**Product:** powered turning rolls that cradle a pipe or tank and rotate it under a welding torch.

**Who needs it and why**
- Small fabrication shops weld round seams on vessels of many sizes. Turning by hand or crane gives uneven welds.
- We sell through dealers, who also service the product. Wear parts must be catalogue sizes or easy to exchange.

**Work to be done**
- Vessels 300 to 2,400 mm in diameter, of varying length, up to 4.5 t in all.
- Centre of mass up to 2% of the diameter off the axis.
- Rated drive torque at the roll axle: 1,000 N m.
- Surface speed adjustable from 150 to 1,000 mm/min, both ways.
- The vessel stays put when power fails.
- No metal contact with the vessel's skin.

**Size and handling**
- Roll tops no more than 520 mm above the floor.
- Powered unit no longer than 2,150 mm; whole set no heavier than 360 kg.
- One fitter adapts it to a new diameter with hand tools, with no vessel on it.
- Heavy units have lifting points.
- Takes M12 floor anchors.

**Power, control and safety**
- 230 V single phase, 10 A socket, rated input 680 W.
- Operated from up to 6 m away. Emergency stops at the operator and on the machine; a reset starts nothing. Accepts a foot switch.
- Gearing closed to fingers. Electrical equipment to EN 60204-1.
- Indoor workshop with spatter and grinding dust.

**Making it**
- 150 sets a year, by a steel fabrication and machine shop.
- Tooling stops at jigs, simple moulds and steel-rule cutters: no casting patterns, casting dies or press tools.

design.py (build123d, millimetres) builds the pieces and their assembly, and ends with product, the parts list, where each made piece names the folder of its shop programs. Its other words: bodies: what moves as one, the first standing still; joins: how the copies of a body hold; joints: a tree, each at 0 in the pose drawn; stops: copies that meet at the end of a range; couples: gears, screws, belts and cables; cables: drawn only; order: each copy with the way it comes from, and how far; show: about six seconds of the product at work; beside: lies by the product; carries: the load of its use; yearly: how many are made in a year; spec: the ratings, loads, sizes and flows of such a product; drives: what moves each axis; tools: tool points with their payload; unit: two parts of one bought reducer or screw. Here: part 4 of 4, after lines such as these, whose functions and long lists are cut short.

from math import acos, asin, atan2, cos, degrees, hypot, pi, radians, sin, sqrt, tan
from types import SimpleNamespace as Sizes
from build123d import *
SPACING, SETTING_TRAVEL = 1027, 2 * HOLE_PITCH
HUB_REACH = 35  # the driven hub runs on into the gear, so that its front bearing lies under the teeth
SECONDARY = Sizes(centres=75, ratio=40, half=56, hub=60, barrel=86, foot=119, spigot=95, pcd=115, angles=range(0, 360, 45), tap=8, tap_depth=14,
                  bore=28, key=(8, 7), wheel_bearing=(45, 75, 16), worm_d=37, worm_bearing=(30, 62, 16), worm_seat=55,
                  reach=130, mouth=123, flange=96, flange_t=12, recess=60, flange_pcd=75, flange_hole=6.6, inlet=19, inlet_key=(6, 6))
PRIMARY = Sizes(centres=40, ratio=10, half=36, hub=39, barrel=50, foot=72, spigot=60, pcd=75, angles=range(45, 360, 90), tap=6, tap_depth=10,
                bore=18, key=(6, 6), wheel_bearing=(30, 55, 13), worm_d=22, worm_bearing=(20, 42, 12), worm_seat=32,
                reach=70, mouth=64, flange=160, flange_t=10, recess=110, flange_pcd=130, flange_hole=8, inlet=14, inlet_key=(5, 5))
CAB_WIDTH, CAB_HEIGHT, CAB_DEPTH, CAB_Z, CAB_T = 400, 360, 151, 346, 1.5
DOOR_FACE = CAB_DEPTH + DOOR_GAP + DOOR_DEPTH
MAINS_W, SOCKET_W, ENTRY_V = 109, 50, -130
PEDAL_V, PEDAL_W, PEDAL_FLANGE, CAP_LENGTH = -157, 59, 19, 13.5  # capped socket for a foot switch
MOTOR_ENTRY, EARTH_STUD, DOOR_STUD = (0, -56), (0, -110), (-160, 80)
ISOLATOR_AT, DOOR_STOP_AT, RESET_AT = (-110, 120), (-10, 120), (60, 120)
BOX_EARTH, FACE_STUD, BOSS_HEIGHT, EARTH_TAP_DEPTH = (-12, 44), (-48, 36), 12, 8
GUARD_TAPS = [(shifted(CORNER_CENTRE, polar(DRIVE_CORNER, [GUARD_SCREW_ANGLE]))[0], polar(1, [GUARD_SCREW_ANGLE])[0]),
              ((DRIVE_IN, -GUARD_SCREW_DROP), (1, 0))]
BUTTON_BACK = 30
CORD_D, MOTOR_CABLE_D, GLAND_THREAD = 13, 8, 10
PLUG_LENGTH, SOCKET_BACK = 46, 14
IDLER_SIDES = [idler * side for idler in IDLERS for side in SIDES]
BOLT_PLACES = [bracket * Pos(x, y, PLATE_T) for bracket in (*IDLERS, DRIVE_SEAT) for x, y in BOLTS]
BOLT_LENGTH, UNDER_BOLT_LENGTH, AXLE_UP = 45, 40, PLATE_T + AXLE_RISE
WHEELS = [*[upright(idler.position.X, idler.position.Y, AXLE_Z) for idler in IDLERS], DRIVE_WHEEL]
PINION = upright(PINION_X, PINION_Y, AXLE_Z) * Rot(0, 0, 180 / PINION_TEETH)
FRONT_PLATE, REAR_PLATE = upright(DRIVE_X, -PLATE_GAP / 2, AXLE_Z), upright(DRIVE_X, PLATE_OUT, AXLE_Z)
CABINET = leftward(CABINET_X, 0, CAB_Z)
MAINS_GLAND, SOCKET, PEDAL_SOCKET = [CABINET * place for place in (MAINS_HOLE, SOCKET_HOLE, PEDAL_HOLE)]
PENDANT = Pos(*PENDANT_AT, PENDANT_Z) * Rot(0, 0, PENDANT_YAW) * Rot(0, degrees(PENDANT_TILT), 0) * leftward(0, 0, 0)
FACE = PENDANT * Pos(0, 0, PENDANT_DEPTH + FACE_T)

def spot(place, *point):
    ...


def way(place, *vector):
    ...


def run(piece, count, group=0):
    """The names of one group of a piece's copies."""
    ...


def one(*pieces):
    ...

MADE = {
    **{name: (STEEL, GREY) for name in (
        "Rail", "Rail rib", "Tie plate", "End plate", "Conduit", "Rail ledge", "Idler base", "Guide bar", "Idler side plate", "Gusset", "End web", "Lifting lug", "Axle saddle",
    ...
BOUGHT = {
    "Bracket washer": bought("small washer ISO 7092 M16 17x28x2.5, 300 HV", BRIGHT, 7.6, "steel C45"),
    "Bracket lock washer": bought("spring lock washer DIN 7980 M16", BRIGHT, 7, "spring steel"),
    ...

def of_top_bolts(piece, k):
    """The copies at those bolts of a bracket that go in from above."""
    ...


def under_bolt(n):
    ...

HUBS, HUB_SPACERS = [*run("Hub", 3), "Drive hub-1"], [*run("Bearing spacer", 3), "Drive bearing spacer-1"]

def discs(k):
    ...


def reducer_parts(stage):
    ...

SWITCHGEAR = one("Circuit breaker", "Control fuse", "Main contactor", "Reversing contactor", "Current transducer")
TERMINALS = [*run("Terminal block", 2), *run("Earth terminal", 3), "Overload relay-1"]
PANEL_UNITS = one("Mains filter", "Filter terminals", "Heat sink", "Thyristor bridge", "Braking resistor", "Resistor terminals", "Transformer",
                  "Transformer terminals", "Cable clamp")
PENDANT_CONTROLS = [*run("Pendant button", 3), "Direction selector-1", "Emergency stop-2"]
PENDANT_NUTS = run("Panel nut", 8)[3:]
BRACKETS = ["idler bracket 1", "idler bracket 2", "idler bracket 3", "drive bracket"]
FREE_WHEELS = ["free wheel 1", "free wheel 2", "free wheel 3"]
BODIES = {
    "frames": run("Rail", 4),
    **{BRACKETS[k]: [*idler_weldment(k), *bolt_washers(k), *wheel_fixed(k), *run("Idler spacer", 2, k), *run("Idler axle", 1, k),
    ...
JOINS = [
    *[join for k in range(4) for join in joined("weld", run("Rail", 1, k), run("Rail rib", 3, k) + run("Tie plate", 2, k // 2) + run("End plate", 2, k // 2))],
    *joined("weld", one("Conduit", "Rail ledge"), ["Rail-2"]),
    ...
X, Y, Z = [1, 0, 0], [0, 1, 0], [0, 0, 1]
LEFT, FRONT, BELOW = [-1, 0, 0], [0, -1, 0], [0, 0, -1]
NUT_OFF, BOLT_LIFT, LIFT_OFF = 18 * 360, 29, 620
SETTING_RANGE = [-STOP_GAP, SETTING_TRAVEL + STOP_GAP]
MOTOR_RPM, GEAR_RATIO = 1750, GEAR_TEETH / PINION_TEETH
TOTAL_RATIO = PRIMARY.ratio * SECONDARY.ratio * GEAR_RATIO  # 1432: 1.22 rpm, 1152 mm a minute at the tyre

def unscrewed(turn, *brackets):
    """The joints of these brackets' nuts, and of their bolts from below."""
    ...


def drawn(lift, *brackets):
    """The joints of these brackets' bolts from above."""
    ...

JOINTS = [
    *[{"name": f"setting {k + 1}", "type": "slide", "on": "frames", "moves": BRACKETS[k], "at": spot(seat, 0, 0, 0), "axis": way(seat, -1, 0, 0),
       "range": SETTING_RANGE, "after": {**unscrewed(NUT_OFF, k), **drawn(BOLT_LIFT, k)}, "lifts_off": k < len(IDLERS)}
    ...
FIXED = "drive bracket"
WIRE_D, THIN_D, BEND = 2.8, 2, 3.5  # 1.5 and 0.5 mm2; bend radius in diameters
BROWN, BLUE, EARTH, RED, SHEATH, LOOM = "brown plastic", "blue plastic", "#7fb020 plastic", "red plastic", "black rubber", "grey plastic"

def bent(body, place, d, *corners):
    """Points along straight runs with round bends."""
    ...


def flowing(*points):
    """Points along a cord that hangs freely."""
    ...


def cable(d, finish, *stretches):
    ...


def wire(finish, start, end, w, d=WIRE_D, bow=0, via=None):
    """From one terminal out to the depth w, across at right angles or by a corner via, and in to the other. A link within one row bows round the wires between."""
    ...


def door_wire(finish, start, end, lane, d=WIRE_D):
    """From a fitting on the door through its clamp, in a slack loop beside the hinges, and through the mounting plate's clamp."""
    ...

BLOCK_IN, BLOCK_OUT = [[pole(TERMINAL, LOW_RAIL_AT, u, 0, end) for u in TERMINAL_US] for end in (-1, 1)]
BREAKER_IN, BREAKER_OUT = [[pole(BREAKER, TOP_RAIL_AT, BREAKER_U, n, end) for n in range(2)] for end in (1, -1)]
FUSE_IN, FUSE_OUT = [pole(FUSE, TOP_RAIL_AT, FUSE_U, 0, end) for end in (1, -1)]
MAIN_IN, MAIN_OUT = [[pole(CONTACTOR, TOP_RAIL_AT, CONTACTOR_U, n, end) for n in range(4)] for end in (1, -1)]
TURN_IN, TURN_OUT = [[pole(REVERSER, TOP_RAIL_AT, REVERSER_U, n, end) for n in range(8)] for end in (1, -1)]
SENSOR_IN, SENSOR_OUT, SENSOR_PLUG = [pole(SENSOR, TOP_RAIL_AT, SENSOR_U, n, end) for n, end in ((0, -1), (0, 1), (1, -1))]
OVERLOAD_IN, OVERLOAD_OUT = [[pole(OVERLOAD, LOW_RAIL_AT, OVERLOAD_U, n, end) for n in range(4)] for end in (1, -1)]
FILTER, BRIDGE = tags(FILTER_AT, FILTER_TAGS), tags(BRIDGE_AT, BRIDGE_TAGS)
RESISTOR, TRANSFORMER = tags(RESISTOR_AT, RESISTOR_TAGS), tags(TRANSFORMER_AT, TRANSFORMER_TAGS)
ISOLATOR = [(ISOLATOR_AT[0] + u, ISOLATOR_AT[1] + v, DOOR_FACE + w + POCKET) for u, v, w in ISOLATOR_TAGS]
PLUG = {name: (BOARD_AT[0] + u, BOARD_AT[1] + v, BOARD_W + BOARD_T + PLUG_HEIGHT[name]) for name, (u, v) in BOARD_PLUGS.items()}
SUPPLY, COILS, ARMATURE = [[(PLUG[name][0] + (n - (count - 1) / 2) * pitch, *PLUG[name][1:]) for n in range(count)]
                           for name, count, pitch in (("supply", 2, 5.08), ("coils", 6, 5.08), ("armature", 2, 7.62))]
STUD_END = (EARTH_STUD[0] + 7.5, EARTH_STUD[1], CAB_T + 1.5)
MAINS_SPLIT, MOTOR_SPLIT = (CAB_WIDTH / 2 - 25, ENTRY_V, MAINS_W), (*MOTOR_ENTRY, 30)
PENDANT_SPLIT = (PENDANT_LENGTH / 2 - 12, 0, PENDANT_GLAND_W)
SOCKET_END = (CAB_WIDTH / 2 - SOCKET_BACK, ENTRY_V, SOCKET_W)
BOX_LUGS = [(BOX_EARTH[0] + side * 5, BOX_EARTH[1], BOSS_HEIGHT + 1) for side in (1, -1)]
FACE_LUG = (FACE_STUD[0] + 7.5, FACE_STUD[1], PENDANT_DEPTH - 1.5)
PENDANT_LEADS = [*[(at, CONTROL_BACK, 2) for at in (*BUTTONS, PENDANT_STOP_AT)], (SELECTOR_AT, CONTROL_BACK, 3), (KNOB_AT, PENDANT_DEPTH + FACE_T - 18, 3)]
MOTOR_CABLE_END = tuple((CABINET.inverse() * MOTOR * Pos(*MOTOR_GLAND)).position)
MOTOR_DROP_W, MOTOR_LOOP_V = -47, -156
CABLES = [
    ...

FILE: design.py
    # The wire by which the cap hangs from its socket's flange
    cable(1.5, "steel", [[FIXED, spot(PEDAL_SOCKET, 0, 0, CAP_LENGTH), FRONT]],
          flowing((-1035, -214, 189), (-1032, -223, 184), (-1025, -226, 174), (-1016, -223, 168), (-1010, -216, 172), (-1011, -208, 181), (-1017, -203, 187), (-1026, -201, 189)),
          [[FIXED, spot(CABINET, CAB_WIDTH / 2 + 1, PEDAL_V, PEDAL_W - PEDAL_FLANGE / 2), LEFT]]),
    cable(MOTOR_CABLE_D, SHEATH, bent(FIXED, CABINET, MOTOR_CABLE_D, MOTOR_SPLIT, (*MOTOR_ENTRY, MOTOR_DROP_W), (MOTOR_ENTRY[0], MOTOR_LOOP_V, MOTOR_DROP_W),
                                      (MOTOR_CABLE_END[0], MOTOR_LOOP_V, MOTOR_CABLE_END[2]), MOTOR_CABLE_END)),
    *[cable(WIRE_D, finish, bent(FIXED, CABINET, WIRE_D, MAINS_SPLIT, (150, ENTRY_V, MAINS_W), (*end[:2], MAINS_W - 5 * n), end))
      for n, (finish, end) in enumerate(zip((BROWN, BLUE, EARTH), BLOCK_IN))],
    wire(EARTH, MOTOR_SPLIT, BLOCK_IN[4], 72), wire(RED, MOTOR_SPLIT, OVERLOAD_OUT[0], 86), wire(RED, MOTOR_SPLIT, OVERLOAD_OUT[1], 90),
    wire(EARTH, STUD_END, BLOCK_OUT[4], 66), wire(EARTH, TRANSFORMER[2], BLOCK_OUT[2], 112, via=(-64, -100)),
    cable(WIRE_D, EARTH, bent(FIXED, CABINET, WIRE_D, (SOCKET_END[0], ENTRY_V - 5, SOCKET_W), (140, -145, SOCKET_W), (BLOCK_IN[3][0], -145, 72),
                              (*BLOCK_IN[3][:2], 72), BLOCK_IN[3])),
    door_wire(EARTH, (DOOR_STUD[0] + 7.5, DOOR_STUD[1], DOOR_FACE - CAB_T - 1.5), BLOCK_OUT[3], 0),
    door_wire(BROWN, ISOLATOR[0], BLOCK_OUT[0], 1), door_wire(BLUE, ISOLATOR[2], BLOCK_OUT[1], 3),
    door_wire(BROWN, ISOLATOR[1], BREAKER_IN[0], 2), door_wire(BLUE, ISOLATOR[3], BREAKER_IN[1], 4),
    *[door_wire(LOOM, (*at, DOOR_FACE - BUTTON_BACK), (PLUG["stop"][0] + u, *PLUG["stop"][1:]), lane, 4) for at, u, lane in ((DOOR_STOP_AT, 7.6, 5), (RESET_AT, -7.6, 6))],
    wire(BROWN, BREAKER_OUT[0], FILTER[0], 112), wire(BLUE, BREAKER_OUT[1], FILTER[2], 128),
    wire(BROWN, FILTER[1], MAIN_IN[0], 112), wire(BLUE, FILTER[3], MAIN_IN[1], 88),
    wire(BROWN, FILTER[1], TRANSFORMER[0], 124), wire(BLUE, FILTER[3], TRANSFORMER[1], 124, via=(-112, 60)),
    wire(BROWN, MAIN_OUT[0], BRIDGE[1], 92), wire(BLUE, MAIN_OUT[1], BRIDGE[2], 88),
    # Bridge, by the transducer, to the main poles of both contactors; outputs crossed; on to the overload relay, two of whose heaters lie in series
    wire(RED, BRIDGE[3], SENSOR_IN, 88, via=(-76, 22)), wire(RED, SENSOR_OUT, TURN_IN[0], 84), wire(RED, BRIDGE[4], TURN_IN[1], 96),
    wire(RED, TURN_IN[0], TURN_IN[4], 84, bow=10), wire(RED, TURN_IN[1], TURN_IN[5], 92, bow=16),
    wire(RED, TURN_OUT[0], TURN_OUT[5], 88, bow=-10), wire(RED, TURN_OUT[1], TURN_OUT[4], 100),
    wire(RED, TURN_OUT[5], OVERLOAD_IN[0], 96), wire(RED, TURN_OUT[4], OVERLOAD_IN[2], 116), wire(RED, OVERLOAD_OUT[2], OVERLOAD_IN[1], 102),
    # One side of the armature, both rest contacts, the resistor, the other side
    wire(RED, TURN_OUT[0], TURN_OUT[6], 88, bow=-22), wire(RED, TURN_IN[6], TURN_IN[2], 88, bow=16),
    wire(RED, TURN_OUT[2], RESISTOR[0], 84), wire(RED, RESISTOR[1], TURN_OUT[1], 128),
    wire(RED, TRANSFORMER[3], FUSE_IN, 132, THIN_D), wire(RED, FUSE_OUT, SUPPLY[0], 96, THIN_D), wire(RED, TRANSFORMER[2], SUPPLY[1], 92, THIN_D),
    # Coils: the return of all three; forward and reverse; the main coil, through the overload relay's contact, and its holding contact
    wire(LOOM, COILS[0], TURN_OUT[7], 92, THIN_D), wire(LOOM, TURN_OUT[7], TURN_OUT[3], 84, THIN_D, bow=-10), wire(LOOM, COILS[1], MAIN_OUT[3], 84, THIN_D),
    wire(LOOM, COILS[2], TURN_IN[3], 92, THIN_D), wire(LOOM, COILS[3], TURN_IN[7], 96, THIN_D),
    wire(LOOM, COILS[4], OVERLOAD_OUT[3], 100, THIN_D, via=(90, -60)), wire(LOOM, OVERLOAD_IN[3], MAIN_IN[3], 116, THIN_D, via=(96, 58)),
    wire(LOOM, COILS[4], MAIN_OUT[2], 84, THIN_D), wire(LOOM, COILS[5], MAIN_IN[2], 92, THIN_D),
    wire(LOOM, PLUG["gates"], BRIDGE[0], 124, 4), wire(LOOM, PLUG["sense"], SENSOR_PLUG, 108, 4, via=(-10, 10)),
    wire(RED, ARMATURE[0], BRIDGE[3], 136), wire(RED, ARMATURE[1], BRIDGE[4], 104),
    cable(4, LOOM, bent(FIXED, CABINET, 4, (CAB_WIDTH / 2 - SOCKET_BACK, PEDAL_V, PEDAL_W), (160, PEDAL_V, PEDAL_W), (160, -85, 66), (PLUG["pendant"][0] + 10, PLUG["pendant"][1], 66),
                        (PLUG["pendant"][0] + 10, *PLUG["pendant"][1:]))),
    cable(6, LOOM, bent(FIXED, CABINET, 6, SOCKET_END, (150, ENTRY_V, SOCKET_W), (150, -85, 75), (*PLUG["pendant"][:2], 75), PLUG["pendant"])),
    *[cable(1.6, finish, bent(FIXED, PENDANT, 1.6, PENDANT_SPLIT, (PENDANT_SPLIT[0] - 7, 0, 17), (u, v + side, 17), (u, v + side, w)))
      for (u, v), w, cores in PENDANT_LEADS for side, finish in zip((-4, 4, 0)[:cores], (RED, LOOM, "white plastic"))],
    cable(1.6, EARTH, bent(FIXED, PENDANT, 1.6, PENDANT_SPLIT, (PENDANT_SPLIT[0] - 7, 0, 14), (25, BOX_EARTH[1], 14), BOX_LUGS[0])),
    cable(1.6, EARTH, bent(FIXED, PENDANT, 1.6, BOX_LUGS[1], (*FACE_LUG[:2], BOX_LUGS[1][2]), FACE_LUG)),
]


# ---------------------------------------------------------------- order of assembly
def put(names, side=None, travel=None, **more):
    step = {"put": names if isinstance(names, list) else [names], **more}
    return {**step, "from": side, "travel": travel} if side else step


def group(name, *steps):
    return {"group": name, "steps": list(steps)}


def frame_steps(k):
    rear, front = run("Rail", 2, k)
    right, left = run("End plate", 2, k)
    return group(f"frame {k + 1}", put(front), *([put(one("Conduit", "Rail ledge"), Y, 40)] if k == 0 else []), put(run("Tie plate", 2, k), Y, 40), put(rear, Y, 40),
                 put(run("Rail rib", 3, 2 * k), Y, 60), put(run("Rail rib", 3, 2 * k + 1), FRONT, 60), put(right, X, 40), put(left, LEFT, 40))


def idler_steps(k):
    steps = [put(run("Idler base", 1, k)), put(run("Guide bar", 2, k), BELOW, 30)]
    for n in (2 * k, 2 * k + 1):
        out, inward = way(IDLER_SIDES[n], 0, -1, 0), way(IDLER_SIDES[n], 0, 1, 0)
        steps += [put(run("Idler side plate", 1, n), Z, 30), put(run("Axle saddle", 1, n), inward, 30), put(run("Gusset", 2, n) + run("Lifting lug", 1, n), out, 50)]
    return group(BRACKETS[k], *steps, put(run("End web", 2, k), Z, 270))


def bolting_steps(k):
    return [put(of_top_bolts("Bracket washer", k), Z, 20), put(of_top_bolts("Bracket lock washer", k), Z, 20), put(of_top_bolts("Bracket bolt", k), Z, 50),
            *[put(of_top_bolts("Bracket nut", k)[n::2], path=[[0, 0, -22], way(BOLT_PLACES[4 * k], 0, side * 60, 0)]) for n, side in enumerate((-1, 1))]]


def under_bolt_steps(n, side):
    bolt, *washers = under_bolt(n)
    return [group(f"under bolt {n + 1}", put(bolt), *[put(washer, Z, 45) for washer in washers]),
            put(f"@under bolt {n + 1}", path=[[0, 0, -UNDER_BOLT_LENGTH], side])]


def wheel_steps(k):
    rear, front = discs(k)
    bearing = lambda n: [f"Wheel bearing outer-{n}", f"Wheel bearing inner-{n}"]
    reach = HUB_REACH if k == 3 else 0
    # The tyre is formed on its welded drum in a mould, and the seats are bored, before the bearings go in
    steps = [put(run("Rim", 1, k)), put(rear, Y, 20), put(HUBS[k], FRONT, 110), put(front, FRONT, 30 + reach), put(run("Tyre", 1, k), in_place="poured"),
             put(bearing(2 * k + 1), Y, 35), put(f"Circlip-{2 * k + 1}", Y, 15), put(HUB_SPACERS[k], FRONT, 85 + reach),
             put(bearing(2 * k + 2), FRONT, 35), put(f"Circlip-{2 * k + 2}", FRONT, 15)]
    if k < 3:
        steps += [put(run("Idler axle", 1, k), FRONT, 140),
                  *[put(f"{piece}-{2 * k + n + 1}", side, 45) for n, side in enumerate((Y, FRONT)) for piece in ("Idler spacer", "Axle circlip")]]
    else:
        steps += [put("Drum gear-1", FRONT, 50), put(run("Gear screw", 6), FRONT, 65), put(run("Gear dowel", 2), FRONT, 65)]
    return group(f"wheel {k + 1}", *steps)


def hanging_steps(k):
    return [put(f"@wheel {k + 1}", Z, 270), put(run("Axle shim", 2, k), Z, 180),
            *[put(f"{piece}-{2 * k + n + 1}", side, 45) for n, side in enumerate((Y, FRONT)) for piece in ("Axle lock washer", "Axle screw")]]


FACE_OUT, FACE_IN = way(FACE, 0, 0, 1), way(FACE, 0, 0, -1)
ORDER = [
    *[step for k in range(2) for step in (frame_steps(k), put(f"@frame {k + 1}", Z, 150))],
    *[step for k in range(3) for step in (idler_steps(k), put(f"@{BRACKETS[k]}", Z, 60), *bolting_steps(k), wheel_steps(k), *hanging_steps(k))],
    group("drive bracket", put("Drive base-1"), put(run("Guide bar", 2, 3), BELOW, 30), put("Drive front plate-1", Z, 30), put("Gear shroud-1", Y, 20),
          put(["Back web-1", "End web-7"], Y, 30), put("Drive rear plate-1", Y, 30), put("Lifting bar-1", Z, 40), put(run("Base nut", 2), Z, 20)),
    put("@drive bracket", path=[[LIFT_OFF, 0, 0], [0, 0, 60]]),
    put("Stop screw-1", Z, 30),
    *bolting_steps(3),
    *under_bolt_steps(0, [0, 60, 0]), *under_bolt_steps(1, [0, -60, 0]),
    wheel_steps(3),
    put("@wheel 4", [1, 0, 1], 320),  # it is set down on a 25 mm packing, which brings its bore level with the plates'
    put("Drive axle-1", Y, 210),
    put("Axle keeper-1", Z, 20),
    put(run("Keeper screw", 2), Y, 30),
    *[put(name, FRONT, 45) for name in ("Gear side spacer-1", "Axle lock washer-7", "Axle screw-7")],
    group("pinion cartridge", put("Pinion housing-1"), put(one("Pinion bearing outer", "Pinion bearing inner"), Y, 25), put("Pinion shaft-1", Y, 165),
          put("Output key-1", way(PINION, 1, 0, 0), 15)),
    group("gearmotor", put([*reducer_parts("Secondary"), *reducer_parts("Primary"), *one("Link shaft", "Worm key", "Link key"), *run("Flange bolt", 4)]),
          put("@pinion cartridge", Y, 130), put(run("Reducer screw", 8), Y, 90), put("End washer-1", FRONT, 15), put("End screw-1", FRONT, 25),
          put([*one("Motor stator", "Motor rotor"), *run("Motor bearing", 2)], Y, 40), put(run("Motor screw", 4), Y, 30)),
    put("@gearmotor", FRONT, 350),
    put(run("Housing bolt", 4), Y, 210),
    put("Gear guard-1", [1, 0, 1], 40),
    *[put(f"Guard screw-{n + 1}", way(FRONT_PLATE, *out, 0), 20) for n, (_, out) in enumerate(GUARD_TAPS)],
    group("support", put("Support foot-1"), put(run("Support arm", 2), LEFT, 20), put(run("Support post", 2), LEFT, 20), put("Shelf bar-1", Z, 20),
          put(run("Post nut", 4), LEFT, 20)),
    put("@support", LEFT, 260),
    put(run("Support screw", 4), LEFT, 30),
    put("Bonding screw-1", FRONT, 20),
    group("cabinet", put("Cabinet shell-1"), put("Cabinet end-1", Z, 30), put("Cabinet end-2", BELOW, 30),
          put(run("Hinge nut", 4), FRONT, 30), put([*run("Plate standoff", 4), "Earth stud-1"], X, 25),
          put("Earth washer-1", LEFT, 25), put("Earth nut-1", LEFT, 25), put(run("Vent filter", 2), Y, 25), put(one("Cord gland", "Pendant socket", "Pedal socket"), FRONT, 25),
          put(["Gland nut-1", "Gland nut-3"], path=[[0, 25, 0], [-CAB_DEPTH, 0, 0]]), put("Pedal socket nut-1", path=[[0, 25, 0], [0, 0, 25], [-CAB_DEPTH, 0, 0]]),
          put("Motor gland-1", X, 20), put("Motor gland nut-1", LEFT, 20)),
    put("@cabinet", LEFT, 60),
    put(run("Cabinet washer", 4), LEFT, 180),
    put(run("Cabinet screw", 4), LEFT, 190),
    group("panel", put("Mounting plate-1"), put(run("Board standoff", 6) + run("Plate nut", 14), X, 20), put([*one("Switchgear rail", "Terminal rail"), *PANEL_UNITS], LEFT, 40),
          put(run("Panel screw", 14), LEFT, 80), put(SWITCHGEAR, LEFT, 20), *[put(name, LEFT, 60) for name in TERMINALS],
          put("Control board-1", LEFT, 90), put(run("Board screw", 6), LEFT, 90)),
    put("@panel", LEFT, 170),
    put(run("Plate screw", 4), LEFT, 170),
    group("latch", put(one("Latch housing", "Latch knob"))),
    group("door", put("Cabinet door-1"), put(run("Hinge nut", 4, 1), FRONT, 10),
          put("Earth stud-2", LEFT, 25), put("Earth washer-2", X, 25), put("Earth nut-2", X, 25), put(["Door seal-1", "Cable clamp-2"], X, 25),
          put(one("Isolator handle", "Reset button", "Emergency stop"), LEFT, 40), put("@latch", LEFT, 40), put([*run("Panel nut", 3), "Isolator switch-1"], X, 40),
          put(run("Isolator screw", 4), LEFT, 40), put("Latch cam-1", X, 15), put("Latch screw-1", X, 20)),
    put("@door", path=[[0, 12.5, 0], [-70, 0, 0]]),
    put(run("Hinge fixed leaf", 2) + run("Hinge door leaf", 2), Y, 20),
    put(run("Hinge screw", 8), Y, 20),
    put("Cover-1", Z, 300),
    put([*run("Cover screw", 6), "Eyebolt-1"], Z, 40),
    group("pendant face", put("Pendant face-1"), put("Earth stud-3", FACE_OUT, 25), put("Earth washer-3", FACE_IN, 25), put("Earth nut-3", FACE_IN, 25),
          put(PENDANT_CONTROLS, FACE_OUT, 40), put([*PENDANT_NUTS, "Speed potentiometer-1"], FACE_IN, 40),
          put("Potentiometer nut-1", FACE_OUT, 25), put("Speed knob-1", FACE_OUT, 20)),
    group("pendant guard", put("Guard ring-1"), put(run("Pendant strap", 2), FACE_IN, 20)),
    group("pendant", put("Pendant box-1"), put("Earth screw-1", FACE_OUT, 60), put("@pendant guard", FACE_IN, 110), put(run("Strap screw", 4), FACE_IN, 20),
          put("Cord gland-2", way(PENDANT, 1, 0, 0), 20), put("Gland nut-2", way(PENDANT, -1, 0, 0), 15),
          put("@pendant face", FACE_OUT, 80), put(run("Face screw", 4), FACE_OUT, 60)),
    put("@pendant", Z, 50),
    put(one("Pendant plug", "Socket cap"), FRONT, 20),
    put("Mains plug-1", Z, 30),
]

# The torques are the gear train's, at the wheel. What one driven tyre passes on depends on the vessel: at a friction of 0.5, 4535 kg take 750 N m
# in the weaker direction when cradled at 60 degrees, 600 at 45 and 460 at 30, and lighter vessels less in proportion. Rolling takes 150 of that (230 with 6802 kg),
# so the set is rated for vessels whose centre of mass lies within 2% of their diameter from their axis; others need a counterweight.
RATED_KG, RATED_TORQUE, PEAK_TORQUE = 4535, 1000, 1200
TURNING = ["drive wheel", *FREE_WHEELS]

product = {
    "name": "Welding turning roll set, 4.5 t",
    "yearly": 150,
    "pieces": {**{name: {"folder": name.lower().replace(" ", "_"), "material": material, "finish": finish} for name, (material, finish) in MADE.items()}, **BOUGHT},
    "bodies": BODIES,
    "joins": JOINS,
    "joints": JOINTS,
    "stops": [{"joint": "setting 4", "at": SETTING_RANGE[0], "between": ["Guide bar-8", "End plate-2"]},
              {"joint": "setting 4", "at": SETTING_RANGE[1], "between": ["Guide bar-7", "Stop screw-1"]}],
    "couples": [
        {"follows": "pinion", "drive": "drive wheel", "ratio": -GEAR_RATIO, "between": ["Pinion shaft-1", "Drum gear-1"]},
        {"follows": "link", "drive": "pinion", "ratio": SECONDARY.ratio, "between": ["Secondary worm-1", "Secondary wheel-1"], "unit": True},
        {"follows": "rotor", "drive": "link", "ratio": PRIMARY.ratio, "between": ["Primary worm-1", "Primary wheel-1"], "unit": True},
    ],
    # The train passes 21% of the motor's 0.78 N m an ampere from rest, 30% at a tenth of the speed and 46% at full speed. So the board's current limit
    # falls with the armature's voltage, from 5.2 A through 3.5 A to 2.3 A: 1200 N m at the wheel throughout, and 345 of the reducer's 360 N m.
    # There is no holding brake: the second worm has one start and a lead angle of 4.4 degrees, so it locks once the resistor has slowed it.
    "drives": [{"joint": "drive wheel", "by": ["Motor stator-1", "Motor rotor-1"], "rated": RATED_TORQUE, "peak": PEAK_TORQUE, "speed": round(MOTOR_RPM * 6 / TOTAL_RATIO, 1), "brake": False}],
    "tools": [{"on": tyre, "at": spot(wheel, 0, 0, 0), "payload_kg": RATED_KG / 4} for tyre, wheel in zip(run("Tyre", 4), WHEELS)],
    "carries": [{"on": run("Tyre", 4), "newtons": round(RATED_KG * 9.81)}],
    "beside": ["Mains plug-1"],
    "cables": CABLES,
    "order": ORDER,
    "show": [
        {"move": {name: 220 for name in TURNING}, "seconds": 2, "steady": True},
        {"move": {name: 110 for name in TURNING}, "seconds": 1, "steady": True},
        {"move": unscrewed(NUT_OFF, *range(4)), "seconds": 0.4},
        {"move": drawn(BOLT_LIFT, *range(4)), "seconds": 0.3},
        {"move": {f"setting {k + 1}": SETTING_TRAVEL for k in range(4)}, "seconds": 1.4},
        {"move": drawn(0, *range(4)), "seconds": 0.3},
        {"move": unscrewed(0, *range(4)), "seconds": 0.4},
        {"move": {name: 200 for name in TURNING}, "seconds": 1, "steady": True},
    ],
    "spec": {"size": [1935, None, None], "grams": 327000, "volts": 230, "watts": 680, "loads": [{"joint": "drive wheel", "newton_metres": RATED_TORQUE}]},
}
